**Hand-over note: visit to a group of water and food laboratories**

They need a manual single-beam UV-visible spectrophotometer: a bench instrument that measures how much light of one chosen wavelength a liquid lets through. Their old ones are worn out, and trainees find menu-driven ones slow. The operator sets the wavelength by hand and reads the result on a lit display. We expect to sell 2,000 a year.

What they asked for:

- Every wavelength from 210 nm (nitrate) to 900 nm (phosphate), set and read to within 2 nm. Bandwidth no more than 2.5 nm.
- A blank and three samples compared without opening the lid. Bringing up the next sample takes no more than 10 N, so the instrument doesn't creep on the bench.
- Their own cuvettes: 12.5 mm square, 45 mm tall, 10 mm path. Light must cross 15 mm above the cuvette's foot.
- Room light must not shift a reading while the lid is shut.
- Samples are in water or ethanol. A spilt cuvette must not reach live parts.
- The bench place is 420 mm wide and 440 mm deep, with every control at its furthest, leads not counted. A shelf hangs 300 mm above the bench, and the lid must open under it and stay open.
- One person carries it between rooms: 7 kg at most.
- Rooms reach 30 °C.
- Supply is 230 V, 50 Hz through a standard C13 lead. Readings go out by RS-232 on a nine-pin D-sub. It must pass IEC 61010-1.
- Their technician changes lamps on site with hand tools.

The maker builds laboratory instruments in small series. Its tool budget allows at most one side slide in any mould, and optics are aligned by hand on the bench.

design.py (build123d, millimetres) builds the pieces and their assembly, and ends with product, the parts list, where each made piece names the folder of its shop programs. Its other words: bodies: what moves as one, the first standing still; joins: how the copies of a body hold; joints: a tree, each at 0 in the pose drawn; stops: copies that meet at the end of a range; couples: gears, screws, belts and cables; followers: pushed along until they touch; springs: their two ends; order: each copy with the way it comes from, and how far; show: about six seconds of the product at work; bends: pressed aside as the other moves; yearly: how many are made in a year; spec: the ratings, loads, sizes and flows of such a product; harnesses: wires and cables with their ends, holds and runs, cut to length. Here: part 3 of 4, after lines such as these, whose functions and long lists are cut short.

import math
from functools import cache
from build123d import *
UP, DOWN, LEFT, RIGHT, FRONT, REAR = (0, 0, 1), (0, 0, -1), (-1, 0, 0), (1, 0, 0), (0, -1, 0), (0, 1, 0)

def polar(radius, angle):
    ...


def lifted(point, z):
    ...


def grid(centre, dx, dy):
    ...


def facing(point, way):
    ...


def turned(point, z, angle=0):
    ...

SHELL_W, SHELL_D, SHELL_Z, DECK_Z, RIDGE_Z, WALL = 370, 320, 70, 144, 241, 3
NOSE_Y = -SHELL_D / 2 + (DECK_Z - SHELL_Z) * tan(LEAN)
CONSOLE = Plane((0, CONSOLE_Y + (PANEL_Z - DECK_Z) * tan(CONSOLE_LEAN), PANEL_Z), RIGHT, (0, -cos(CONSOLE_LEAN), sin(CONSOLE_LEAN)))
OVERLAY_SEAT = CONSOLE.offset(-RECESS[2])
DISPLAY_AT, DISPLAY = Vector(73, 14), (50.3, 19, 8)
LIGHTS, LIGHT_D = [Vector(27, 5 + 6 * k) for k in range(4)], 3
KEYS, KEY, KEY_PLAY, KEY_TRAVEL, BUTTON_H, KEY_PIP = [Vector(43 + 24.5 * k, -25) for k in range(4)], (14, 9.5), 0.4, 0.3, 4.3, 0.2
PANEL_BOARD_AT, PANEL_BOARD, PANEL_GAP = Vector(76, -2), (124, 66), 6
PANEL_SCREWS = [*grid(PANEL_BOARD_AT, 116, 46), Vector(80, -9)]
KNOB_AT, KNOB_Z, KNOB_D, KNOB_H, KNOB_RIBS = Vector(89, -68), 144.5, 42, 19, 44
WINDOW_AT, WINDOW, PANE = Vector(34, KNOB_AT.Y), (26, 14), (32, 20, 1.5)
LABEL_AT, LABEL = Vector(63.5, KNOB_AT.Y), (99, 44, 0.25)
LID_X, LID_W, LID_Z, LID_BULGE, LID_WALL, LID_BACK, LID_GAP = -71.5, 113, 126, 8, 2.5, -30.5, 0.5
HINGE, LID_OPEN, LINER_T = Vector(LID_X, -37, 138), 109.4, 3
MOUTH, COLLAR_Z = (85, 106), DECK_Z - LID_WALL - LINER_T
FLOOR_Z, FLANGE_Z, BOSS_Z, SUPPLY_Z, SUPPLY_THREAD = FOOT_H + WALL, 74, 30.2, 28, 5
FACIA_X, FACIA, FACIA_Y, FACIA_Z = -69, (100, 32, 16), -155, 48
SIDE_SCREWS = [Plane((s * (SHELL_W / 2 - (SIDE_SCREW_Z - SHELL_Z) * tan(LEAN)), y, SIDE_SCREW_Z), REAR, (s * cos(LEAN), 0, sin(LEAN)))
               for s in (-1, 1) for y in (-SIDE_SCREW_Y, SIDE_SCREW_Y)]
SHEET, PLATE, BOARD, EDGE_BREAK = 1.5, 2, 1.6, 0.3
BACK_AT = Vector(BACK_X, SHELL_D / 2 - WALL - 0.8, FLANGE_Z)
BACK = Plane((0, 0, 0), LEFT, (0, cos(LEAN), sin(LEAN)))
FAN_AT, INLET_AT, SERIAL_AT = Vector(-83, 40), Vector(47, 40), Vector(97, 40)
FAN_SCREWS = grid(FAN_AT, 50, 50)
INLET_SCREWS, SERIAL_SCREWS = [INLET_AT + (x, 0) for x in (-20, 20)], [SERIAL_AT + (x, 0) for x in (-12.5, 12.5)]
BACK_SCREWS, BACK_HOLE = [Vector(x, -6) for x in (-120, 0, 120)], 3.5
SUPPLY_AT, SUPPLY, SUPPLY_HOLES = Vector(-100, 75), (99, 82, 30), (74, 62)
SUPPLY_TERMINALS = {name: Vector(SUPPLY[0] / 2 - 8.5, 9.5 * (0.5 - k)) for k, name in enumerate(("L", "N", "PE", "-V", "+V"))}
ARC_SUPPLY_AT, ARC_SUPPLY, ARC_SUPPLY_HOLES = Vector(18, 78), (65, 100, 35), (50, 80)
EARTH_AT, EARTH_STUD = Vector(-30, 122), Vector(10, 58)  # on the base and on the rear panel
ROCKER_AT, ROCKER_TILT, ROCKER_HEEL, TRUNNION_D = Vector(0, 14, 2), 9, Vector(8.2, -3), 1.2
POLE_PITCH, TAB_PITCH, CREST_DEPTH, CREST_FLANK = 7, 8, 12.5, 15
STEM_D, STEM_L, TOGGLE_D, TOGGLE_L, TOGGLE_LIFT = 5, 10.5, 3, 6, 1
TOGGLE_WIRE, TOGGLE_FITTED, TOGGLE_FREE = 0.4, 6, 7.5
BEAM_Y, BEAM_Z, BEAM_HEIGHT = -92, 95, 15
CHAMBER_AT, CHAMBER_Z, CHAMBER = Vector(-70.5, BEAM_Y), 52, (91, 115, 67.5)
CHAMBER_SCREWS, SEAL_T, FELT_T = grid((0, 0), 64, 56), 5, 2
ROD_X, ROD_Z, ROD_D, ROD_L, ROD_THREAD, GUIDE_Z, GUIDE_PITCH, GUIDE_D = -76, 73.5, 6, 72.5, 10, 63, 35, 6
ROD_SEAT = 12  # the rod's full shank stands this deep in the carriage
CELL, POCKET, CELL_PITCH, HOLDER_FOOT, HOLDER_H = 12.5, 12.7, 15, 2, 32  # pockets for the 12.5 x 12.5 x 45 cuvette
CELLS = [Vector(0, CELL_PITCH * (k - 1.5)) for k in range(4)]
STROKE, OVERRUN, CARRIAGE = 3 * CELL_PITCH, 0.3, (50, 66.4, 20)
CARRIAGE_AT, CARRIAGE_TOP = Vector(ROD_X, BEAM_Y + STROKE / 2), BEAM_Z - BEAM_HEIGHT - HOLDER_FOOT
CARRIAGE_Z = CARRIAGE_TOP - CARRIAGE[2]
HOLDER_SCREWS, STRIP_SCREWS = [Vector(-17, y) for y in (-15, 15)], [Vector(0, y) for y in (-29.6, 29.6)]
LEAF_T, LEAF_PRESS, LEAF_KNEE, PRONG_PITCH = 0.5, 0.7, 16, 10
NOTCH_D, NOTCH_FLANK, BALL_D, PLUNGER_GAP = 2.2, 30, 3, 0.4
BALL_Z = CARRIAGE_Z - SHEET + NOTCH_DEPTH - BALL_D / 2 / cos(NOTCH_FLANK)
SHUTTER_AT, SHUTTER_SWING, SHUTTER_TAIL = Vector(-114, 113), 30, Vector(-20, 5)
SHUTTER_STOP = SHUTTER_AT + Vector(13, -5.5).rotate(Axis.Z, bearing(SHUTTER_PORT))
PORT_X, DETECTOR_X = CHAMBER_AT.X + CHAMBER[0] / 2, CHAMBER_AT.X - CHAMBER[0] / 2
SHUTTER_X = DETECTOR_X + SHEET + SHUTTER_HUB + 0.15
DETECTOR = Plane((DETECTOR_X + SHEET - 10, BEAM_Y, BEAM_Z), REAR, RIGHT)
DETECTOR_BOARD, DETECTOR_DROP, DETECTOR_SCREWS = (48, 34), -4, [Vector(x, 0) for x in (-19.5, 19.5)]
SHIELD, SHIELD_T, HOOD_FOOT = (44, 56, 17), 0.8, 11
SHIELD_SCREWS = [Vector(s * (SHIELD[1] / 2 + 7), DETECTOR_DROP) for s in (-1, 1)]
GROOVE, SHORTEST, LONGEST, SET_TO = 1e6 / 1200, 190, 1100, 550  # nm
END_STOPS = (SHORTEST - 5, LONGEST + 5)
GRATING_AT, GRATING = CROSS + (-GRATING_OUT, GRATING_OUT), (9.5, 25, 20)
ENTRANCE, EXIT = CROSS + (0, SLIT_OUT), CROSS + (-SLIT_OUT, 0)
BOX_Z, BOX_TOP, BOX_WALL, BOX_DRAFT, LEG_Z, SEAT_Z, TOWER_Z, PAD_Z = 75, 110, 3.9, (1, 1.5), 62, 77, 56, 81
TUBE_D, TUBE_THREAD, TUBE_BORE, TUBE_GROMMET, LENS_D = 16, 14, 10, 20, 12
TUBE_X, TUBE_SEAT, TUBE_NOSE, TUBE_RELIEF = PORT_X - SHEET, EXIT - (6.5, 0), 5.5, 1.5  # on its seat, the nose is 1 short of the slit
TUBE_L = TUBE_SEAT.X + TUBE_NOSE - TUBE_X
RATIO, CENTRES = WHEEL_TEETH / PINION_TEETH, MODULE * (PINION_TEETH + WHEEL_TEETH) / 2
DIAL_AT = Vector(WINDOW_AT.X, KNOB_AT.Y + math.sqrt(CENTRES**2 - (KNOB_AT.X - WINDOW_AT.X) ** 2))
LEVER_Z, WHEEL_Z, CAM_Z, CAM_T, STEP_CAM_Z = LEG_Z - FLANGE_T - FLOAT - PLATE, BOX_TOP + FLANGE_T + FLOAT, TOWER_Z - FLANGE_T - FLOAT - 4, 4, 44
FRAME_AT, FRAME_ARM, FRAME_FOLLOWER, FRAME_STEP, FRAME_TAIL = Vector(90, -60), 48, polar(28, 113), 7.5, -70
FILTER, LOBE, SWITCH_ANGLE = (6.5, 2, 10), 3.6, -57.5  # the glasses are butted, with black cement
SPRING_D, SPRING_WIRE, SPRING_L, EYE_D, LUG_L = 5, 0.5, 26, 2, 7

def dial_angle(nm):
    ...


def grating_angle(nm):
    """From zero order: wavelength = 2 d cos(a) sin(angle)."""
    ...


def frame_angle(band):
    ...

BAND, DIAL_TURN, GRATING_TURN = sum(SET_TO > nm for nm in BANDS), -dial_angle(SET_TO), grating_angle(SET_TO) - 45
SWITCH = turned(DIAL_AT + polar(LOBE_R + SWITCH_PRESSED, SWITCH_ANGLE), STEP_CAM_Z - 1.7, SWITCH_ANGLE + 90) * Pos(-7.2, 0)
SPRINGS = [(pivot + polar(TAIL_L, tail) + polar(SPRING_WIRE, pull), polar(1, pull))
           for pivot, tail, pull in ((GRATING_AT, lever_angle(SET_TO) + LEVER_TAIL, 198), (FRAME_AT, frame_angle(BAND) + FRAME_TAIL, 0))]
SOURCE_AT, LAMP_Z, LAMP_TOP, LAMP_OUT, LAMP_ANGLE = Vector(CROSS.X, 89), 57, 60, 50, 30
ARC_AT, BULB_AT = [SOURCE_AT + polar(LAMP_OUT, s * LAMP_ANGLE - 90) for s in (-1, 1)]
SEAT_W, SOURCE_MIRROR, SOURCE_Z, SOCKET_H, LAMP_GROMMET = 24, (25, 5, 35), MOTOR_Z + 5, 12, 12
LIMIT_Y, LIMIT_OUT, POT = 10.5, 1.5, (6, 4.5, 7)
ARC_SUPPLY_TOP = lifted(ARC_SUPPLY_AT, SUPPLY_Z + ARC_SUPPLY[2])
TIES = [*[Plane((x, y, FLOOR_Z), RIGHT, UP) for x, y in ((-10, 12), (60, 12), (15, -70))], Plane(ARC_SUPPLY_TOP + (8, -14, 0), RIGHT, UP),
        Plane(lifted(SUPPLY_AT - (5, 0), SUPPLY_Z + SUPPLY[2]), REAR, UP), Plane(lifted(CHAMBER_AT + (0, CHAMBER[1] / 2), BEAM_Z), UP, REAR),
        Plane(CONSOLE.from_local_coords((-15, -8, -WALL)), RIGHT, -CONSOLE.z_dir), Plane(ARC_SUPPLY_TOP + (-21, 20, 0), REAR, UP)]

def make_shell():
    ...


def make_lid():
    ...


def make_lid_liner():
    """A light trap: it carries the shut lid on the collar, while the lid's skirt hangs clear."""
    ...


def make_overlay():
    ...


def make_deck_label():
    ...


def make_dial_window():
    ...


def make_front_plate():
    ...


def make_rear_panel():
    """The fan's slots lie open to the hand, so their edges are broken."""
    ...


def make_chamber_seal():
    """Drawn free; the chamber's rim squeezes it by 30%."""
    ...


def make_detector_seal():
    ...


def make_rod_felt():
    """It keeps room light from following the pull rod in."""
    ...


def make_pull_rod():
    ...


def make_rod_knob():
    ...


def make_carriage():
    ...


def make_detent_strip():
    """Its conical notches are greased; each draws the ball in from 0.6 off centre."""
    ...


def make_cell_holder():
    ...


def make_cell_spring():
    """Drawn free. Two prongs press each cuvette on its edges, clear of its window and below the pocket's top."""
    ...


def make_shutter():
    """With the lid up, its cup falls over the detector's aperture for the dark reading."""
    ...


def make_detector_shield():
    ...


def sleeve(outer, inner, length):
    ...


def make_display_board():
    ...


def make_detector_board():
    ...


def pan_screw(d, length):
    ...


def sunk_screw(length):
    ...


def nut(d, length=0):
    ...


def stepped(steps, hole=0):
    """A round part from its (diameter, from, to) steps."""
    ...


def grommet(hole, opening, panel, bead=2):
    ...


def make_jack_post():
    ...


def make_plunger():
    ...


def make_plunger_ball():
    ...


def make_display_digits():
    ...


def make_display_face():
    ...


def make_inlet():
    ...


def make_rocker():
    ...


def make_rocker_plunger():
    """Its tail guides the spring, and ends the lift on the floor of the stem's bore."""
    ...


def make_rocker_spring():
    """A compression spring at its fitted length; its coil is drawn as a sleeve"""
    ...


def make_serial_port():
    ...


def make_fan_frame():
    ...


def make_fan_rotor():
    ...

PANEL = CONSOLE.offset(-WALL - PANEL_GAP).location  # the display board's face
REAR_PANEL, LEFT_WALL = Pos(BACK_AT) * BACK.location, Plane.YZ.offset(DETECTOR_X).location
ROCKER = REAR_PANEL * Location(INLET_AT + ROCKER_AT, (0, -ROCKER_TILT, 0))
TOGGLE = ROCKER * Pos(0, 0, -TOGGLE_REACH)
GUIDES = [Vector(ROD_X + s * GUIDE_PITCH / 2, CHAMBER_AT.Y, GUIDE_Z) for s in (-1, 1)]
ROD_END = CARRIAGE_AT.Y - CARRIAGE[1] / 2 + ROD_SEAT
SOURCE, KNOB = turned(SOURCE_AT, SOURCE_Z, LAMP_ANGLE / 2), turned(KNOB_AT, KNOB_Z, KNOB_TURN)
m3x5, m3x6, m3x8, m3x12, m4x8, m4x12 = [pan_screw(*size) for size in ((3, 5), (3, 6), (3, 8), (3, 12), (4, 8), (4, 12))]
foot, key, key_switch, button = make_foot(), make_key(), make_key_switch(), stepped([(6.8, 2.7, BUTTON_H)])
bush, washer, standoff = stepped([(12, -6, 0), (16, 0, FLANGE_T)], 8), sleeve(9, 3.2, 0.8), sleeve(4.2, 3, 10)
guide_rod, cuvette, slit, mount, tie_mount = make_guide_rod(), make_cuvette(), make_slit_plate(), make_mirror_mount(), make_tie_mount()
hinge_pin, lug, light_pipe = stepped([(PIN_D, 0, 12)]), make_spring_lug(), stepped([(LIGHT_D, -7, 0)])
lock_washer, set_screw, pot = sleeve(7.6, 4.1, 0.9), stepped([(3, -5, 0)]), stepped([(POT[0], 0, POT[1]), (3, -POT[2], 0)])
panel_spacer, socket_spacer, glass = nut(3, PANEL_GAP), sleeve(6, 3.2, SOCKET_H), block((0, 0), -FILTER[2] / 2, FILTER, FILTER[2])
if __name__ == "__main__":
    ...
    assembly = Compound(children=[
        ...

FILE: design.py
        Pos(ROD_X, BEAM_Y, CARRIAGE_Z - SHEET - PLUNGER_GAP) * make_plunger(),  # Detent plunger, thread lock-1
        Pos(ROD_X, BEAM_Y, BALL_Z + 0.6) * make_plunger_ball(),  # Detent ball-1
        *[facing(p + (0, SHEET - CHAMBER[1] / 2, 0), REAR) * guide_rod for p in GUIDES],  # Guide rod
        *[facing((p.X, FACIA_Y, p.Z), FRONT) * m3x12 for p in GUIDES],  # Front screw
        facing((ROD_X, CHAMBER_AT.Y - CHAMBER[1] / 2, ROD_Z), FRONT) * make_rod_felt(),  # Rod felt-1
        Location((ROD_X, FACIA_Y, ROD_Z), (90, 0, 0)) * make_front_plate(),  # Front plate-1
        turned(CARRIAGE_AT, CARRIAGE_Z) * make_carriage(),  # Carriage-1
        turned(CARRIAGE_AT, CARRIAGE_Z - SHEET) * make_detent_strip(),  # Detent strip-1
        *[facing(lifted(CARRIAGE_AT + p, CARRIAGE_Z - SHEET), DOWN) * m3x8 for p in STRIP_SCREWS],  # Strip screw
        turned(CARRIAGE_AT, CARRIAGE_TOP) * make_cell_holder(),  # Cell holder-1
        turned(CARRIAGE_AT, CARRIAGE_TOP + HOLDER_FOOT) * make_cell_spring(),  # Cell spring-1
        *[turned(CARRIAGE_AT + p, CARRIAGE_TOP + HOLDER_FOOT + LEAF_T) * pan_screw(3, 10) for p in HOLDER_SCREWS],  # Holder screw
        *[turned(CARRIAGE_AT + p + ((POCKET - CELL) / 2, 0), BEAM_Z - BEAM_HEIGHT) * cuvette for p in CELLS],  # Cuvette
        facing((ROD_X, ROD_END, ROD_Z), FRONT) * make_pull_rod(),  # Pull rod-1
        facing((ROD_X, ROD_END - ROD_L, ROD_Z), FRONT) * make_rod_knob(),  # Rod knob-1
        Plane.YZ.offset(SHUTTER_X) * Pos(SHUTTER_AT) * make_shutter(),  # Shutter-1
        LEFT_WALL * Pos(SHUTTER_AT) * sleeve(4.2, 3, 8),  # Shutter pivot-1
        LEFT_WALL * turned(SHUTTER_AT, 8) * m3x5,  # Pivot screw, thread lock-1
        LEFT_WALL * Pos(SHUTTER_STOP) * stepped([(3, 0, 8)]),  # Shutter stop-1
        *[LEFT_WALL * turned(p + (BEAM_Y, BEAM_Z), SHEET) * stepped([(4.2, -0.9, 0), (6.3, 0, 1.5)], 3) for p in SHIELD_SCREWS],  # Shield nut
        facing((PORT_X, BEAM_Y, BEAM_Z), RIGHT) * grommet(TUBE_GROMMET, 15, SHEET),  # Tube grommet-1
        *[DETECTOR * Pos(p) * standoff for p in DETECTOR_SCREWS],  # Detector standoff
        DETECTOR.offset(DETECTOR_X - DETECTOR.origin.X - SEAL_T) * make_detector_seal(),  # Detector seal-1
        DETECTOR.offset(-BOARD) * make_detector_board(),  # Detector board-1
        DETECTOR * stepped([(13.9, 0, 0.6), (12.4, 0.6, 5)]),
        *[DETECTOR * facing(lifted(p, -BOARD), DOWN) * m3x6 for p in DETECTOR_SCREWS],  # Detector screw
        Plane((DETECTOR_X - SHIELD[2], BEAM_Y, BEAM_Z + DETECTOR_DROP), UP, RIGHT) * make_detector_shield(),  # Detector shield-1
        *[facing((DETECTOR_X - SHIELD_T, BEAM_Y + p.X, BEAM_Z + p.Y), LEFT) * m3x5 for p in SHIELD_SCREWS],  # Shield screw
        Pos(BACK_AT) * make_rear_panel(),  # Rear panel-1
        *[facing(lifted(BACK_AT + p, -WALL), DOWN) * m3x8 for p in BACK_SCREWS],  # Panel screw
        *[turned(BACK_AT + p, SHEET) * nut(3) for p in BACK_SCREWS],  # Panel nut
        REAR_PANEL * facing(EARTH_STUD, DOWN) * stepped([(4, 0, 10)]),  # Earth stud-1
        REAR_PANEL * facing(lifted(EARTH_STUD, -SHEET), DOWN) * lock_washer,  # Earth lock washer-2
        REAR_PANEL * facing(lifted(EARTH_STUD, -SHEET - 0.9), DOWN) * nut(4),  # Earth nut-1
        REAR_PANEL * Pos(INLET_AT) * make_inlet(),  # Mains inlet-1
        ROCKER * make_rocker(),  # Mains rocker-1
        TOGGLE * make_rocker_plunger(),  # Rocker plunger-1
        TOGGLE * Pos(0, 0, TOGGLE_L) * make_rocker_spring(),  # Rocker spring-1
        *[REAR_PANEL * turned(p, 2.96) * sunk_screw(8) for p in INLET_SCREWS],  # Inlet screw
        REAR_PANEL * Pos(SERIAL_AT) * make_serial_port(),  # Serial port-1
        *[REAR_PANEL * turned(p, 1) * make_jack_post() for p in SERIAL_SCREWS],  # Jack post
        *[REAR_PANEL * facing(lifted(p, -SHEET), DOWN) * Rot(0, 0, 90) * nut(3) for p in INLET_SCREWS + SERIAL_SCREWS],  # Socket nut
        REAR_PANEL * turned(FAN_AT, -SHEET) * Rot(0, 180, 0) * make_fan_frame(),  # Fan frame-1
        REAR_PANEL * turned(FAN_AT, -SHEET) * Rot(0, 180, 0) * make_fan_rotor(),  # Fan rotor-1
        *[REAR_PANEL * Pos(p) * pan_screw(4, 20) for p in FAN_SCREWS],  # Fan screw, thread lock
        *[REAR_PANEL * facing(lifted(p, -SHEET - 15), DOWN) * nut(4) for p in FAN_SCREWS],  # Fan nut
        Pos() * make_shell(),  # Shell-1
        *[side.offset(-0.04) * sunk_screw(10) for side in SIDE_SCREWS],  # Shell screw
        turned(CHAMBER_AT, LID_Z - WALL - SEAL_T) * make_chamber_seal(),  # Chamber seal-1
        Pos(HINGE) * make_lid(),  # Lid-1
        Pos(HINGE.X, HINGE.Y, COLLAR_Z) * make_lid_liner(),  # Lid liner-1
        *[facing(HINGE + (s * (LID_W / 2 - 8.5), 0, 0), (s, 0, 0)) * hinge_pin for s in (-1, 1)],  # Hinge pin
        turned(WINDOW_AT, DECK_Z - LABEL[2] - PANE[2]) * make_dial_window(),  # Dial window-1
        turned(LABEL_AT, DECK_Z - LABEL[2]) * make_deck_label(),  # Deck label-1
        OVERLAY_SEAT * make_overlay(),  # Overlay-1
        *[OVERLAY_SEAT * Pos(p) * light_pipe for p in LIGHTS],  # Light pipe
        PANEL * Pos(0, 0, -BOARD) * make_display_board(),  # Display board-1
        PANEL * Pos(DISPLAY_AT) * make_display_digits(),  # Display-1
        PANEL * Pos(DISPLAY_AT) * make_display_face(),  # Display face-1
        *[PANEL * Pos(p) * key_switch for p in KEYS],  # Key switch
        *[PANEL * Pos(p) * button for p in KEYS],  # Key button
        *[PANEL * turned(p, BUTTON_H) * key for p in KEYS],  # Key
        *[PANEL * Pos(p) * panel_spacer for p in PANEL_SCREWS],  # Console spacer
        *[OVERLAY_SEAT.offset(-0.04) * Pos(p) * sunk_screw(14) for p in PANEL_SCREWS],  # Console screw
        *[PANEL * facing(lifted(p, -BOARD), DOWN) * nut(3) for p in PANEL_SCREWS],  # Console nut
    ])


def copies(name, count, first=1):
    return [f"{name}-{k}" for k in range(first, count + 1)]


def put(names, way=UP, travel=30):
    return {"put": names if isinstance(names, list) else [names], "from": list(way), "travel": travel}


def group(name, first, *steps):
    return {"group": name, "steps": [{"put": [first]}, *steps]}


def joint(name, kind, at, axis, span=None, on="frame", **words):
    return {"name": name, "type": kind, "on": on, "moves": name, "at": list(at), "axis": list(axis), **({"range": span} if span else {}), **words}


def thread(male, d, pitch, start, end):
    return {"male": male, "d": d, "pitch": pitch, "from": list(start), "to": list(end)}


def unit(name, finish, material, grams, **words):
    return {"bought": name, "finish": finish, "material": material, "grams": grams, **words}


WHITE, BLACK, MATT, STEEL = "#f2f2f4 plastic", "#16161a plastic", "#1b1b20 paint", "stainless steel"
MADE = {
    "Shell": ("ABS V0", WHITE), "Lid": ("ABS V0", WHITE),  # the sample well and the lid's underside are painted matt black
    "Wavelength knob": ("ABS", WHITE), "Key": ("ABS", WHITE),
    "Front plate": ("ABS", BLACK), "Cell holder": ("PBT-GF30", BLACK), "Shutter": ("acetal (POM)", BLACK),
    "Dial wheel": ("acetal (POM)", WHITE), "Filter cam": ("acetal (POM)", WHITE), "Rod knob": ("acetal (POM)", BLACK), "Carriage": ("acetal (POM)", BLACK),
    "Base": ("aluminium A380", MATT), "Optical box": ("aluminium A380", MATT),
    "Overlay": ("PET", "#aaa8e4 plastic"), "Deck label": ("PET", WHITE), "Dial window": ("PC", "clear"),
    "Lid liner": ("foam", "black foam"), "Chamber seal": ("foam", "black foam"), "Detector seal": ("foam", "black foam"),
    "Corner seal": ("rubber EPDM", "black rubber"), "Rod felt": ("felt", "black felt"),
    "Chamber": ("steel DC01", MATT), "Rear panel": ("steel DC01", "zinc steel"), "Box cover": ("mild steel S235", MATT), "Lamp plate": ("steel DC01", "zinc steel"),
    "Lamp cover": ("steel DC01", "blackened steel"), "Detector shield": ("steel DC01", "blackened steel"),
    "Grating lever": ("steel DC01", "blackened steel"), "Filter frame": ("steel DC01", "blackened steel"), "Spring lug": ("steel DC01", "blackened steel"),
    "Detent strip": ("stainless steel 420", STEEL), "Slit plate": ("stainless steel 304", STEEL), "Slit jaw": ("stainless steel 304", STEEL),
    "Cell spring": ("stainless spring steel 301", STEEL),
    "Wavelength cam": ("steel C45", "blackened steel"), "Dial": ("aluminium 5052-H32", "black anodised aluminium"),
    "Mirror mount": ("aluminium 5052-H32", "black anodised aluminium"), "Lens tube": ("aluminium 6061-T6", "black anodised aluminium"),
    "Grating seat": ("aluminium 6063-T6", "black anodised aluminium"), "Vernier": ("aluminium 5052-H32", "black anodised aluminium"),
    "Dial hub": ("aluminium 6061-T6", "aluminium"), "Span eccentric": ("stainless steel 420", STEEL),
    "Source seat": ("aluminium 6063-T6", "aluminium"), "Knob spindle": ("brass C360", "brass"), "Knob stud": ("steel C45", "blackened steel"),
    **{name: ("stainless steel 303", STEEL) for name in ("Guide rod", "Pull rod", "Grating shaft", "Frame shaft", "Dial shaft")},
    **{name: ("spring steel", "steel") for name in ("Lever spring", "Mount spring")},
    **{name: ("FR4", "green plastic") for name in ("Main board", "Display board", "Detector board")},
}
STANDARD = {
    "ISO7045 M2x12": ["Switch screw"], "ISO7045 M3x10": ["Holder screw", "Span screw, thread lock"], "ISO7045 M3x16": ["Socket screw"],
    "ISO7045 M3x5": ["Lamp screw", "Vernier screw, thread lock", "Lamp cover screw", "Shield screw", "Pivot screw, thread lock"],
    "ISO7045 M3x6": ["Motor screw, thread lock", "Detector screw", "Shaft screw, thread lock"],
    "ISO7045 M3x8": ["Board screw", "Cover screw", "Strip screw", "Lug screw", "Panel screw"],
    "ISO7045 M3x12": ["Supply screw", "Mount screw, thread lock", "Front screw"],
    "ISO7045 M4x8": ["Earth screw", "Stud screw, thread lock", "Plate screw", "Chamber screw"],
    "ISO7045 M4x12": ["Box screw"], "ISO7045 M4x20": ["Fan screw, thread lock"], "ISO7045 M5x12": ["Foot screw"],
    "ISO10642 M3x8": ["Inlet screw"], "ISO10642 M3x10": ["Shell screw"], "ISO10642 M3x14": ["Console screw"],
    "ISO4026 M3x5": ["Knob screw", "Zero screw, thread lock", "Dial screw, thread lock"], "ISO4026 M3x10": ["Seat screw, thread lock"], "INSERT M3x4": ["Knob insert"],
    "ISO4032 M3": ["Panel nut", "Socket nut", "Console nut"], "ISO4032 M4": ["Fan nut", "Earth nut"], "DIN6799 4": ["Spindle clip"],
    "ISO2338 3x16": ["Frame pin"], "ISO2338 4x16": ["Stop pin"],
    "CLINCH M3": ["Shield nut"], "CLINCH M5": ["Plunger nut"], "STUD M3x8": ["Shutter stop"], "STUD M4x10": ["Earth stud"],
    "STANDOFF M3x8": ["Shutter pivot"], "STANDOFF M3x10": ["Mirror stop", "Detector standoff"],
}
# The inlet's drawer holds a 5 x 20 T 2 A fuse in the live pole, and its rocker breaks both poles
INLET = ("IEC appliance inlet with switch and fuse, C14, 10 A, screwed, two-pole rocker 3 N; "
         f"its compression spring: wire {TOGGLE_WIRE}, outer {TOGGLE_D}, free length {TOGGLE_FREE}, 2 N/mm")
FAN = "axial fan 60 x 60 x 15, 12 V, 28 m3/h"
PLUNGER, STEPPER = "ball plunger M5 x 12, slot, stainless steel, 6 to 12 N", "geared unipolar stepper motor 12 V 1.5 W, 1:64, 28 mm, with five leads"
MICROSWITCH, TACTILE = "roller-lever microswitch 20 x 10 x 6.4, 5 A, solder tags", "surface-mount tactile switch 12 x 12, 4.3 high, 2.6 N"
DIGITS = "LED display, four digits 14.2 mm, red, common cathode, 50.3 x 19 x 8"
UNITS = {
    "Foot": unit("rubber foot 25 x 20, screw hole M5, 14 kg", "black rubber", "rubber", 8.7),
    "Supply": unit("enclosed power supply 12 V 50 W, 4.2 A, 99 x 82 x 30", "aluminium", "aluminium", 230,
                   threads=[thread(False, 3, 0.5, p, lifted(p, SUPPLY_THREAD)) for p in grid((0, 0), *SUPPLY_HOLES)]),
    "Deuterium supply": unit("enclosed deuterium lamp power supply, 230 V in, 300 mA out, 30 W, with an isolated enable input", "aluminium", "aluminium", 300,
                             threads=[thread(False, 3, 0.5, p, lifted(p, SUPPLY_THREAD)) for p in grid((0, 0), *ARC_SUPPLY_HOLES)]),
    "Mains inlet": unit(INLET, BLACK, "PA6", 28), "Mains rocker": unit(INLET, BLACK, "PA6", 1.4),
    "Rocker plunger": unit(INLET, WHITE, "acetal (POM)", 0.08), "Rocker spring": unit(INLET, "steel", "spring steel", 0.08),
    "Fan frame": unit(FAN, BLACK, "PBT-GF30", 24.4), "Fan rotor": unit(FAN, BLACK, "PBT-GF30", 16.8),
    "Serial port": unit("D-sub 9 panel connector, solder cups", "zinc steel", "steel", 6),
    "Tie mount": unit("self-adhesive cable tie mount 19 x 19", WHITE, "PA6", 0.8),
    "Bush": unit("flanged sintered bush 8 x 12 x 8, flange 16 x 2", "bronze", "sintered bronze", 4.5),
    "Shaft washer": unit("large washer ISO 7093 M3, 9 x 0.8", "zinc steel", "steel", 0.35),
    "Earth lock washer": unit("spring lock washer M4, DIN 127 B, 4.1 x 7.6 x 0.9", "zinc steel", "spring steel", 0.2),
    "Wave washer": unit("wave spring washer 6.4 x 12, 1.4 free, 45 N at 0.5", "steel", "spring steel", 0.15),
    "Light pipe": unit("round light pipe 3 x 7", "#6d6670 glass", "PC", 0.06),

    "Console spacer": unit("hexagon standoff M3 x 6, tapped through", "brass", "brass", 1, threads=[thread(False, 3, 0.5, (0, 0, 0), (0, 0, PANEL_GAP))]),
    "Motor washer": unit("insulating washer M3, glass-epoxy, 3.2 x 7 x 1", "green plastic", "G10", 0.06),
    "Limit magnet, thread lock": unit("AlNiCo pot magnet 6 x 4.5, 2 N, stud M3 x 7", "zinc steel", "steel", 1.3, threads=[thread(True, 3, 0.5, (0, 0, 0), (0, 0, -POT[2]))]),
    "Socket spacer": unit("round spacer M3 x 12, bore 3.2, outside 6", "brass", "brass", 2),
    "Hinge pin": unit("half-length grooved pin 3 x 12, ISO 8741", "zinc steel", "steel", 0.65),
    "Jack post": unit("D-sub jack post 4-40, hexagon 4.8 x 5, stud M3 x 6", "nickel", "brass", 0.9, threads=[thread(True, 3, 0.5, (0, 0, -0.75), (0, 0, -6))]),
    "Tube grommet": unit("rubber grommet for a 20 mm hole, 20 x 15, 1.5 mm panel", "black rubber", "rubber", 1.6),
    "Lamp grommet": unit("push-in silicone grommet for a 12 mm hole, 12 x 8, 3 mm panel", "black rubber", "silicone rubber", 0.8),
    "Detent plunger, thread lock": unit(PLUNGER, STEEL, STEEL, 1.3, threads=[thread(True, 5, 0.8, (0, 0, 0), (0, 0, -12))]),
    "Detent ball": unit(PLUNGER, STEEL, STEEL, 0.1),
    "Lamp switch": unit(MICROSWITCH, BLACK, "PBT-GF30", 1.8), "Switch lever": unit(MICROSWITCH, "steel", "stainless steel", 0.3),
    "Key switch": unit(TACTILE, BLACK, "PA6", 0.8), "Key button": unit(TACTILE, BLACK, "PA6", 0.1),
    "Display": unit(DIGITS, "#c9c2c6 plastic", "epoxy", 8), "Display face": unit(DIGITS, "#6d6670 plastic", "epoxy", 1),
    "Mirror motor": unit(STEPPER, "zinc steel", "steel", 38), "Motor shaft": unit(STEPPER, "brass", "brass", 2),
    "Deuterium lamp": unit("deuterium lamp 30 W on a pre-aligned flange, with leads", "clear", "quartz glass", 45),
    "Tungsten lamp": unit("tungsten halogen lamp 12 V 20 W, G4", "clear", "quartz glass", 2),
    "Lamp socket": unit("ceramic lamp socket G4, with leads", "white ceramic", "ceramic", 7),
    "Grating": unit("plane holographic grating, 1200 lines/mm, 25 x 20 x 9.5", "chrome", "glass", 12),
    "Concave mirror": unit("concave mirror 20 mm, f 100, UV aluminium", "chrome", "glass", 3),
    "Source mirror": unit("concave mirror 25 mm, f 35, UV aluminium", "chrome", "glass", 7),
    **{f"{colour} filter": unit(f"glass filter 6.5 x 10 x 2, passes {band}", f"{finish} glass", "glass", 0.3)
       for colour, band, finish in (("Violet", "280 to 420 nm", "#3b2a6b"), ("Yellow", "over 365 nm", "#e8dc8a"), ("Red", "over 610 nm", "#b3261e"))},
    "Lens": unit("plano-convex fused silica lens 12 mm, f 36", "clear", "quartz glass", 0.6),
    "Photodiode": unit("silicon photodiode 190 to 1100 nm, TO-8", "steel", "steel", 2.5),
    "Cuvette": unit("quartz cuvette 12.5 x 12.5 x 45, 10 mm path", "clear", "quartz glass", 6, prop=True),
}
PIECES = {**{name: {"folder": name.lower().replace(" ", "_"), "material": material, "finish": finish} for name, (material, finish) in MADE.items()},
          **{name: {"bought": size} for size, names in STANDARD.items() for name in names}, **UNITS}
PIECES["Cell spring"]["flexible"] = True
for name, threads in {
    "Pull rod": [thread(True, 4, 0.7, (0, 0, -ROD_THREAD), (0, 0, -1.5)), thread(True, 4, 0.7, (0, 0, ROD_L + ROD_THREAD), (0, 0, ROD_L + 1.5))],
    "Rod knob": [thread(False, 4, 0.7, (0, 0, 0), (0, 0, ROD_THREAD + 1.5))],
    "Carriage": [thread(False, 4, 0.7, *[(0, y - CARRIAGE[1] / 2, ROD_Z - CARRIAGE_Z) for y in (ROD_SEAT, ROD_SEAT + ROD_THREAD + 1.5)])],
    "Lens tube": [thread(True, TUBE_THREAD, 1, (0, 0, TUBE_L), (0, 0, TUBE_L - TUBE_NOSE + TUBE_RELIEF))],
    "Optical box": [thread(False, TUBE_THREAD, 1, lifted(TUBE_SEAT, BEAM_Z), lifted(EXIT, BEAM_Z))],
}.items():
    PIECES[name]["threads"] = threads

DIAL_RANGE = [dial_angle(SET_TO) - dial_angle(nm) for nm in END_STOPS[::-1]]
KNOB_RANGE = [-RATIO * angle for angle in DIAL_RANGE[::-1]]
NORMAL, OUTWARD = CONSOLE.z_dir, BACK.z_dir
FILTERS, SHAFT_SCREWS = ["Violet filter-1", "Yellow filter-1", "Red filter-1"], copies("Shaft screw, thread lock", 3)


def end(on, by, place, out, **words):
    return {"on": on, "by": by, "at": list(place.position if isinstance(place, Location) else place), "out": list(out), **words}


def plug(ref, board="Main board-1", **words):
    return {"board": board, "ref": ref, **words}


def tie(k):
    return {"tie": f"Tie mount-{k}", "at": list(TIES[k - 1].offset(7).origin), "along": list(TIES[k - 1].x_dir)}


def wires(start, finish, size, *cores):
    """Cores are (net, pin, pin, colour), with their amps if they carry a load."""
    return [[net, f"{start}.{a}", f"{finish}.{b}", f"{size} {colour}", *amps] for net, a, b, colour, *amps in cores]


def straight(nets, colours, amps=0.1):
    return [(net, k, k, colour, amps) for k, (net, colour) in enumerate(zip(nets.split(), colours.split()), 1)]


def terminals(*names):
    """Forks that lie flat on the 12 V supply's terminal block, each under its own screw."""
    screws = [lifted(SUPPLY_AT + SUPPLY_TERMINALS[name], SUPPLY_Z + 17) for name in names]
    return end("Supply-1", "fork", (screws[0] + screws[-1]) / 2, RIGHT, row=list(UP), pins={str(k): list(p) for k, p in enumerate(screws, 1)})


def arc_terminals(x):
    return end("Deuterium supply-1", "ferrule", lifted(ARC_SUPPLY_AT + (x, 43), SUPPLY_Z + 17), UP, pitch=7.5, row=list(RIGHT))


def switch_tabs(side):
    """The switch's inputs (-1) or outputs (1); each pole lies along the rocker, the live one below the neutral."""
    return end("Mains inlet-1", "spade 4.8", INLET_TABS * Pos(side * TAB_PITCH / 2, ROCKER_AT.Y), INWARD, pitch=POLE_PITCH, row=list(BACK.y_dir))


INLET_TABS, INWARD = REAR_PANEL * turned(INLET_AT, -28), -OUTWARD
HARNESSES = [
    {"name": "Inlet links", "after": "Earth nut-1",
     "ends": {"fuse": end("Mains inlet-1", "spade 4.8", INLET_TABS * Pos(0, -15.5), INWARD, pitch=14, row=list(LEFT)), "switch": switch_tabs(-1)},
     "runs": [["fuse", 45, "switch"]], "wires": wires("fuse", "switch", "0.75 mm2", *straight("L0 N0", "brown blue", 0.7))},
    {"name": "Mains", "after": "Panel nut-1",
     "ends": {"inlet": switch_tabs(1), "supply": terminals("L", "N"), "arc": arc_terminals(-15)},
     "holds": {"t8": tie(8)},
     "runs": [{"via": via, "cover": "sleeve"} for via in (["inlet", 120, [-22, 80, 120], [-8, 64, 90], "t8"], ["t8", 80, [-8, 80, 70], [-24, 75, 58], "supply"], ["t8", 40, "arc"])],
     "wires": [wire for unit in ("supply", "arc") for wire in wires("inlet", unit, "0.75 mm2", *straight("L N", "brown blue", 0.35))]},
    {"name": "Earth", "after": "Panel nut-1",  # the ring terminals lie under the lock washers, on bared metal
     "ends": {"inlet": end("Mains inlet-1", "spade 4.8", INLET_TABS * Pos(0, -11.5), INWARD), "supply": terminals("PE"), "arc": arc_terminals(-26.25),
              "panel": end("Earth stud-1", "ring M4", REAR_PANEL * turned(EARTH_STUD, -SHEET), -BACK.y_dir, row=list(INWARD)),
              "base": end("Earth screw-1", "ring M4", lifted(EARTH_AT, BOSS_Z - 2), FRONT, row=list(UP))},
     "runs": [["inlet", 105, [-10, 98, 88], [8, 125, 92], "panel"], ["panel", 145, [5, 138, 85], [-24, 120, 60], [-22, 96, 42], "base"],
              ["base", 75, [-22, 80, 34], "supply"], ["base", 100, [-36, 96, 48], [-24, 116, 74], "arc"]],
     "wires": [["PE", f"{a}.1", f"{b}.1", "0.75 mm2 green-yellow"] for a, b in (("inlet", "panel"), ("panel", "base"), ("base", "supply"), ("base", "arc"))]},
    {"name": "12 V", "after": "Board screw-1", "ends": {"supply": terminals("-V", "+V"), "main": plug("J1")},
     "runs": [{"via": ["supply", 85, [-32, 38, 64], [-52, 26, 76], "main"], "cover": "twisted"}], "wires": wires("supply", "main", "AWG20", ("GND", 1, 2, "black", 2.2), ("+12V", 2, 1, "red", 2.2))},
    {"name": "Tungsten lamp", "after": "Plate screw-1",
     "ends": {"lamp": end("Lamp socket-1", "lead", lifted(BULB_AT, LAMP_TOP + SOCKET_H), DOWN), "main": plug("J2", fitted_in_place=True, keyed="red housing")},
     "holds": {"t1": tie(1), "t2": tie(2)}, "runs": [["lamp", 115, [122, 38, 40], [100, 14, 30], "t2", 75, "t1", 70, [-25, 14, 50], [-31, 13, 64], "main"]],
     "wires": wires("lamp", "main", "AWG20 silicone", *straight("+12V LAMP", "white white", 1.7))},
    {"name": "Mirror motor", "after": "Plate screw-1",
     "ends": {"motor": end("Mirror motor-1", "lead", lifted(SOURCE_AT + (0, -25), LAMP_Z - 15), FRONT), "main": plug("J6")},
     "holds": {"t1": tie(1), "t2": tie(2)}, "runs": [["motor", 90, [86, 45, 35], [82, 20, 34], "t2", 75, "t1", 75, [-25, 3, 42], [-30, -6, 56], "main"]],
     "wires": wires("motor", "main", "AWG26", *straight("COIL1 COIL2 COIL3 COIL4 +12V", "blue pink yellow orange red"))},
    {"name": "Deuterium lamp", "after": "Plate screw-1",
     "ends": {"lamp": end("Deuterium lamp-1", "lead", lifted(ARC_AT, LAMP_TOP - 6), DOWN),
              "arc": end("Deuterium supply-1", "JST VH 3", ARC_SUPPLY_TOP + (10, -30, 0), UP, row=list(RIGHT))},
     "runs": [["lamp", 140, [68, 32, 38], [52, 23, 48], [42, 23, 66], [32, 32, 94], "arc"]],
     "wires": wires("lamp", "arc", "AWG22 silicone 600 V", *straight("ANODE HEATER CATHODE", "red blue black", 2))},
    # The controller lights the lamp that the cam's switch calls for, and puts the other out.
    {"name": "Deuterium enable", "after": "Panel nut-1",
     "ends": {"main": plug("J10"), "arc": end("Deuterium supply-1", "JST PH 3", ARC_SUPPLY_TOP + (-22, -42, 0), UP, row=list(FRONT))},
     "runs": [{"via": ["main", 135, [-62, 0, 72], [-25, 25, 94], "arc"], "cover": "twisted"}], "wires": wires("main", "arc", "AWG26", *straight("ENABLE GND", "violet black", 0.01))},
    {"name": "Lamp switch", "after": "Box screw-1",
     "ends": {"switch": end("Lamp switch-1", "solder", SWITCH * Pos(-3.6, -8.5, 3.2), polar(1, SWITCH_ANGLE), pitch=8.8, row=list(polar(1, SWITCH_ANGLE + 90)),
                            after="Switch screw-1"), "main": plug("J7")},
     "holds": {"t3": tie(3)}, "runs": [{"via": ["switch", 110, [80, -108, 32], [62, -85, 28], "t3", 105, [-20, -50, 30], [-36, -28, 50], "main"], "cover": "twisted"}],
     "wires": wires("switch", "main", "AWG26", *straight("BAND GND", "yellow black", 0.01))},
    {"name": "Detector", "after": "Rod knob-1", "ends": {"detector": plug("J1", "Detector board-1", after="Detector screw-1"), "main": plug("J8")},
     "runs": [{"via": ["detector", 95, [-124, -75, 50], [-126, -42, 58], "main"], "cover": "twisted"}],
     "wires": wires("detector", "main", "AWG26", *straight("+5V GND SIGNAL GAIN", "red black white green", 0.01))},
    {"name": "Fan", "after": "Panel nut-1",
     "ends": {"fan": end("Fan frame-1", "lead", REAR_PANEL * turned(FAN_AT + (30, -15), -SHEET - 12), LEFT), "main": plug("J3")},
     "holds": {"t4": tie(4)}, "runs": [{"via": ["fan", 115, [46, 115, 88], [46, 74, 75], "t4", 110, [0, 50, 70], [-42, 27, 64], "main"], "cover": "bonded"}],
     "wires": wires("fan", "main", "AWG26", *straight("+12V GND", "red black", 0.15))},
    {"name": "Serial", "after": "Panel nut-1",
     "ends": {"port": end("Serial port-1", "solder", REAR_PANEL * turned(SERIAL_AT, -5), INWARD, pitch=2.8, row=list(RIGHT)), "main": plug("J9")},
     "holds": {"t5": tie(5)}, "runs": [{"via": ["port", 95, [-90, 112, 88], "t5", 75, [-110, 35, 66], "main"], "cover": "twisted"}],
     "wires": wires("port", "main", "AWG26", ("TX", 2, 1, "white", 0.01), ("RX", 3, 2, "green", 0.01), ("GND", 5, 3, "black", 0.01))},
    # Its free loop lets the shell be lifted clear and stood on its side while a lamp is changed.
    {"name": "Display", "after": "Panel nut-1", "ends": {"main": plug("J5"), "display": plug("J1", "Display board-1")},
     "holds": {"t6": tie(6), "t7": tie(7)},
     "runs": [{"via": ["main", 60, "t6", 380, [-72, -5, 122], [-120, 20, 130], [-140, 70, 150], [-110, 95, 175], [-75, 60, 190], [-55, 15, 185],
                       "t7", 80, [20, 22, 182], "display"], "cover": "grey sleeve"}],
     "wires": wires("main", "display", "AWG26", *straight("+5V GND MOSI SCK LOAD KEYS", "red black white yellow green blue"))},
]


def act(name, moves, grip, at, by, curve):
    """The curve gives the hand's force in N, or its torque in N mm, along the move."""
    return {"act": name, "joint": moves, "from": curve[0][0], "to": curve[-1][0], "grip": grip, "at": list(at), "hold": "Base-1", "by": by, "curve": curve, "source": "worked"}


LIP, ROD_GRIP = (LID_X, NOSE_Y - LID_BULGE, LID_Z + 2), (ROD_X, ROD_END - ROD_L - 14, ROD_Z)
CELL_GRIP, CELL_FIT = lifted(CARRIAGE_AT + CELLS[1], BEAM_Z + 26), [["Cell spring-1", "Cuvette-2"]]
DETENT = ["bought ball plunger", ["Detent ball-1", "Detent strip-1"]]
CLICK = ((0, 0.5), (0.05, 6.5), (0.35, 8), (NOTCH_D / 2, 2.4), (CELL_PITCH - NOTCH_D / 2, 2.4), (CELL_PITCH - 0.35, -2.5), (CELL_PITCH - 0.05, -2))
CLICKS = [(CELL_PITCH * k + way, force) for k in range(3) for way, force in CLICK] + [(STROKE, 0.5)]
TOGGLE_PAIR = ["Rocker plunger-1", "Mains inlet-1"]
ACTS = [
    act("switch on", "rocker", "Mains rocker-1", (ROCKER * Pos(7, 0, 2.9)).position, ["Rocker spring-1", TOGGLE_PAIR],
        [[0, 0], [0.3, 2.9], [7, 2.8], [ROCKER_TILT, 0.9], [11, -0.9], [17.7, -1.3], [2 * ROCKER_TILT, 2.5]]),
    act("set wavelength", "knob", "Wavelength knob-1", lifted(KNOB_AT, KNOB_Z + KNOB_H / 2), [["Wave washer-1", "Knob spindle-1"], *copies("Lever spring", 2)],
        [[0, 0], [3, 80], [20, 65], [KNOB_RANGE[1], 65]]),
    act("open lid", "lid", "Lid-1", LIP, [], [[0, 0.25], [45, 0.2], [95, 0], [LID_OPEN, -0.05]]),
    act("lift out cuvette", "cuvette 2", "Cuvette-2", CELL_GRIP, CELL_FIT, [[0, 1.2], [21, 1.1], [24.5, 0.06], [70, 0.06]]),
    act("load cuvette", "cuvette 2", "Cuvette-2", CELL_GRIP, CELL_FIT, [[70, -0.06], [24.5, -0.06], [23.5, 1.2], [21, 1], [0, 1]]),
    act("shut lid", "lid", "Lid-1", LIP, [], [[LID_OPEN, 0.05], [95, 0], [45, -0.2], [0, -0.25]]),
    act("key press", "key 4", "Key-4", (PANEL * turned(KEYS[3], PANEL_GAP + 3.5)).position, ["dome of the bought switch"], [[0, 0], [0.15, 2.6], [0.25, 1.4], [KEY_TRAVEL, 3]]),
    act("pull rod to the next cells", "changer", "Rod knob-1", ROD_GRIP, DETENT, [[way, force] for way, force in CLICKS]),
    act("push rod back to the blank", "changer", "Rod knob-1", ROD_GRIP, DETENT, [[STROKE - way, force] for way, force in CLICKS]),
]

product = {
    "name": "UV-visible spectrophotometer",
    "yearly": 2000,
    "pieces": PIECES,
    "bodies": {
        "frame": ["Base-1"],
        "lid": ["Lid-1", "Lid liner-1", *copies("Hinge pin", 2)],
        "shutter": ["Shutter-1"],
        "changer": ["Carriage-1", "Detent strip-1", "Cell holder-1", "Cell spring-1", "Pull rod-1", "Rod knob-1", *copies("Strip screw", 2), *copies("Holder screw", 2)],
        "detent": ["Detent ball-1"],
        "knob": ["Knob spindle-1", "Wavelength knob-1", "Knob insert-1", "Knob screw-1"],
        "dial": ["Dial shaft-1", "Wavelength cam-1", "Filter cam-1", "Dial wheel-1", "Dial-1", "Dial hub-1", "Dial screw, thread lock-1", "Shaft washer-3", SHAFT_SCREWS[2]],
        "grating": ["Grating shaft-1", "Grating seat-1", "Grating-1", "Grating lever-1", "Span eccentric-1", "Span screw, thread lock-1", "Zero screw, thread lock-1",
                    "Shaft washer-1", SHAFT_SCREWS[0]],
        "filters": ["Frame shaft-1", "Filter frame-1", "Frame pin-1", *FILTERS, "Shaft washer-2", SHAFT_SCREWS[1]],
        "lamp switch": ["Switch lever-1"],
        "source": ["Motor shaft-1", "Source seat-1", "Seat screw, thread lock-1", *copies("Limit magnet, thread lock", 2), "Source mirror-1"],
        "fan": ["Fan rotor-1"],
        "rocker": ["Mains rocker-1", "Rocker spring-1"],
        "rocker plunger": ["Rocker plunger-1"],
        **{f"{body} {k}": [f"{name}-{k}"] for body, name in (("cuvette", "Cuvette"), ("key", "Key"), ("button", "Key button")) for k in range(1, 5)},
    },
    "joins": [
        *[[name, "Shell-1", "glue"] for name in ("Overlay-1", "Deck label-1", "Dial window-1", "Chamber seal-1", "Tie mount-7", *copies("Light pipe", 4))],
        *[[name, "Base-1", "glue"] for name in copies("Tie mount", 3)],
        *[[f"Tie mount-{k}", "Deuterium supply-1", "glue"] for k in (4, 8)], ["Tie mount-5", "Supply-1", "glue"],
        *[[name, "Chamber-1", "glue"] for name in ("Tie mount-6", "Detector seal-1", "Rod felt-1", *copies("Corner seal", 4))],
        *[[name, "Optical box-1", "glue"] for name in copies("Slit plate", 2)], *[[f"Slit jaw-{k}", f"Slit plate-{(k + 1) // 2}", "glue"] for k in range(1, 5)],
        *[[name, "Filter frame-1", "glue"] for name in FILTERS],
        *[[f"Concave mirror-{k}", f"Mirror mount-{k}", "glue"] for k in (1, 2)],
        ["Lid liner-1", "Lid-1", "glue"], ["Dial-1", "Dial hub-1", "glue"],
        ["Display face-1", "Display-1", "glue"],  # one unit, potted by its maker
        ["Grating-1", "Grating seat-1", "glue"], ["Source mirror-1", "Source seat-1", "glue"], ["Lens-1", "Lens tube-1", "glue"],
        *[[name, "Optical box-1", "press"] for name in ("Stop pin-1", *copies("Bush", 6))],  # the bushes come r7 for H7 bores and are drawn at size
        # nuts, studs and standoffs in sheet are self-clinching: the sheet flows into their grooves
        *[[name, "Chamber-1", "press"] for name in ("Plunger nut-1", "Shutter pivot-1", "Shutter stop-1", *copies("Detector standoff", 2), *copies("Shield nut", 2))],
        ["Earth stud-1", "Rear panel-1", "press"], *[[name, "Lamp plate-1", "press"] for name in copies("Mirror stop", 2)],
        ["Knob insert-1", "Wavelength knob-1", "press"],  # knurled, and set hot
        *[[name, "Lid-1", "press"] for name in copies("Hinge pin", 2)],  # the ridges of their grooves bite into the lugs
        ["Grating shaft-1", "Grating lever-1", "press"], ["Dial shaft-1", "Wavelength cam-1", "press"], ["Dial shaft-1", "Dial wheel-1", "press"], ["Frame pin-1", "Filter frame-1", "press"],
        ["Tungsten lamp-1", "Lamp socket-1", "press"],  # spring contacts grip its pins, and it pulls out by hand
        ["Spindle clip-1", "Knob stud-1", "snap"], ["Tube grommet-1", "Chamber-1", "snap"], ["Lamp grommet-1", "Lamp plate-1", "snap"],
        ["Photodiode-1", "Detector board-1", "solder"],
        *[[name, "Display board-1", "solder"] for name in ("Display-1", *copies("Key switch", 4))],
    ],
    "joints": [
        joint("lid", "hinge", HINGE, LEFT, [0, LID_OPEN], holds_by="hand"),  # its weight keeps it shut, or open past upright
        joint("shutter", "hinge", (SHUTTER_X, SHUTTER_AT.X, SHUTTER_AT.Y), LEFT, [0, SHUTTER_SWING]),
        joint("changer", "slide", (ROD_X, ROD_END, GUIDE_Z), FRONT, [-OVERRUN, STROKE + OVERRUN], holds_by=["Detent ball-1", "Detent strip-1"]),
        joint("detent", "slide", (ROD_X, BEAM_Y, BALL_Z), DOWN, [0, 0.6]),
        joint("knob", "hinge", KNOB.position, UP, KNOB_RANGE, holds_by=["Wave washer-1", "Knob spindle-1"]),
        joint("dial", "hinge", lifted(DIAL_AT, WHEEL_Z), UP, DIAL_RANGE),
        joint("grating", "hinge", lifted(GRATING_AT, LEG_Z), UP, [grating_angle(nm) - grating_angle(SET_TO) for nm in END_STOPS]),
        joint("filters", "hinge", lifted(FRAME_AT, LEG_Z), UP, [frame_angle(band) - frame_angle(BAND) for band in (0, 3)]),
        joint("lamp switch", "hinge", (SWITCH * Pos(-8.6, 7.6, 3.2)).position, DOWN, [0, 12.5]),
        joint("source", "hinge", SOURCE.position, UP, [-LAMP_ANGLE, 0], holds_by=["Mirror motor-1", "Motor shaft-1"]),  # the motor swings it when the lamp switch trips
        joint("fan", "hinge", (REAR_PANEL * Pos(FAN_AT)).position, OUTWARD),
        joint("rocker", "hinge", ROCKER.position, BACK.y_dir, [0, 2 * ROCKER_TILT], holds_by=TOGGLE_PAIR),
        joint("rocker plunger", "slide", TOGGLE.position, TOGGLE.z_axis.direction, [0, TOGGLE_LIFT], "rocker"),
        *[joint(f"cuvette {k}", "slide", lifted(CARRIAGE_AT + p, BEAM_Z), UP, [0, 190], "changer", loose=True, after={"lid": LID_OPEN}) for k, p in enumerate(CELLS, 1)],
        *[joint(f"{name} {k}", "slide", (PANEL * Pos(p)).position, -NORMAL, [start, KEY_TRAVEL])
          for name, start in (("key", -KEY_PLAY), ("button", 0)) for k, p in enumerate(KEYS, 1)],
    ],
    "stops": [{"joint": name, "at": at, "between": pair} for name, ends, pair in (
        ("lid", [0], ["Lid liner-1", "Shell-1"]), ("lid", [LID_OPEN], ["Lid-1", "Shell-1"]), ("shutter", [SHUTTER_SWING], ["Shutter-1", "Shutter stop-1"]),
        ("changer", (-OVERRUN, STROKE + OVERRUN), ["Carriage-1", "Chamber-1"]), ("dial", DIAL_RANGE, ["Dial wheel-1", "Stop pin-1"]),
        ("rocker", (0, 2 * ROCKER_TILT), ["Mains rocker-1", "Mains inlet-1"]),
        *[("source", [at], [f"Limit magnet, thread lock-{k}", f"Mirror stop-{k}"]) for k, at in ((1, 0), (2, -LAMP_ANGLE))]) for at in ends],
    "couples": [{"follows": "dial", "drive": "knob", "ratio": -1 / RATIO, "between": ["Dial wheel-1", "Knob spindle-1"]}],
    "followers": [{"joint": name, "between": pair, "toward": toward} for name, pair, toward in (
        ("shutter", ["Shutter-1", "Lid-1"], 1), ("detent", ["Detent ball-1", "Detent strip-1"], -1), ("grating", ["Span eccentric-1", "Wavelength cam-1"], -1),
        ("filters", ["Frame pin-1", "Filter cam-1"], 1), ("lamp switch", ["Switch lever-1", "Filter cam-1"], -1), ("rocker plunger", TOGGLE_PAIR, -1),
        *[(f"button {k}", [f"Key button-{k}", f"Key-{k}"], -1) for k in range(1, 5)])],
    "bends": [["Cell spring-1", name] for name in copies("Cuvette", 4)],
    "springs": [{"copy": f"Lever spring-{k}", "from": [body, list(lifted(hook, LEVER_Z + PLATE / 2))], "to": ["frame", list(lifted(hook + way * SPRING_L, LEVER_Z + PLATE / 2))]}
                for k, body, (hook, way) in zip((1, 2), ("grating", "filters"), SPRINGS)]
    + [{"copy": "Rocker spring-1", "from": ["rocker plunger", list((TOGGLE * Pos(0, 0, TOGGLE_L)).position)],
        "to": ["rocker", list((TOGGLE * Pos(0, 0, TOGGLE_L + TOGGLE_FITTED)).position)]}],
    "order": [
        {"put": ["Base-1"]}, put(copies("Foot", 4), DOWN), put(copies("Foot screw", 4), DOWN),
        put(["Supply-1", "Deuterium supply-1", "Main board-1", "Earth lock washer-1", *copies("Tie mount", 3)], UP, 70),
        put(copies("Supply screw", 8), DOWN), put(["Earth screw-1", *copies("Tie mount", 5, 4), "Tie mount-8", *copies("Board screw", 4)], UP, 70),
        group("light source", "Lamp plate-1", put([*copies("Mirror stop", 2), *copies("Motor washer", 2)], DOWN), put("Lamp grommet-1", UP, 10), put(["Mirror motor-1", "Motor shaft-1"], DOWN),
              put(copies("Motor washer", 4, 3), DOWN), put(copies("Motor screw, thread lock", 2), DOWN),
              group("seat", "Source seat-1", *[put(f"Limit magnet, thread lock-{k}", polar(s, LAMP_ANGLE / 2), 15) for k, s in ((1, -1), (2, 1))]), put("@seat"),
              put(["Deuterium lamp-1", *copies("Socket spacer", 2)]), put("Seat screw, thread lock-1", polar(-1, LAMP_ANGLE / 2), 15),
              put("Source mirror-1", UP), put("Lamp socket-1"), put([*copies("Lamp screw", 2), *copies("Socket screw", 2)], UP, 70), put("Tungsten lamp-1")),
        put("@light source", UP, 60), put(copies("Plate screw", 3), UP, 70), put("Lamp cover-1", UP, 80), put(copies("Lamp cover screw", 3), UP, 80),
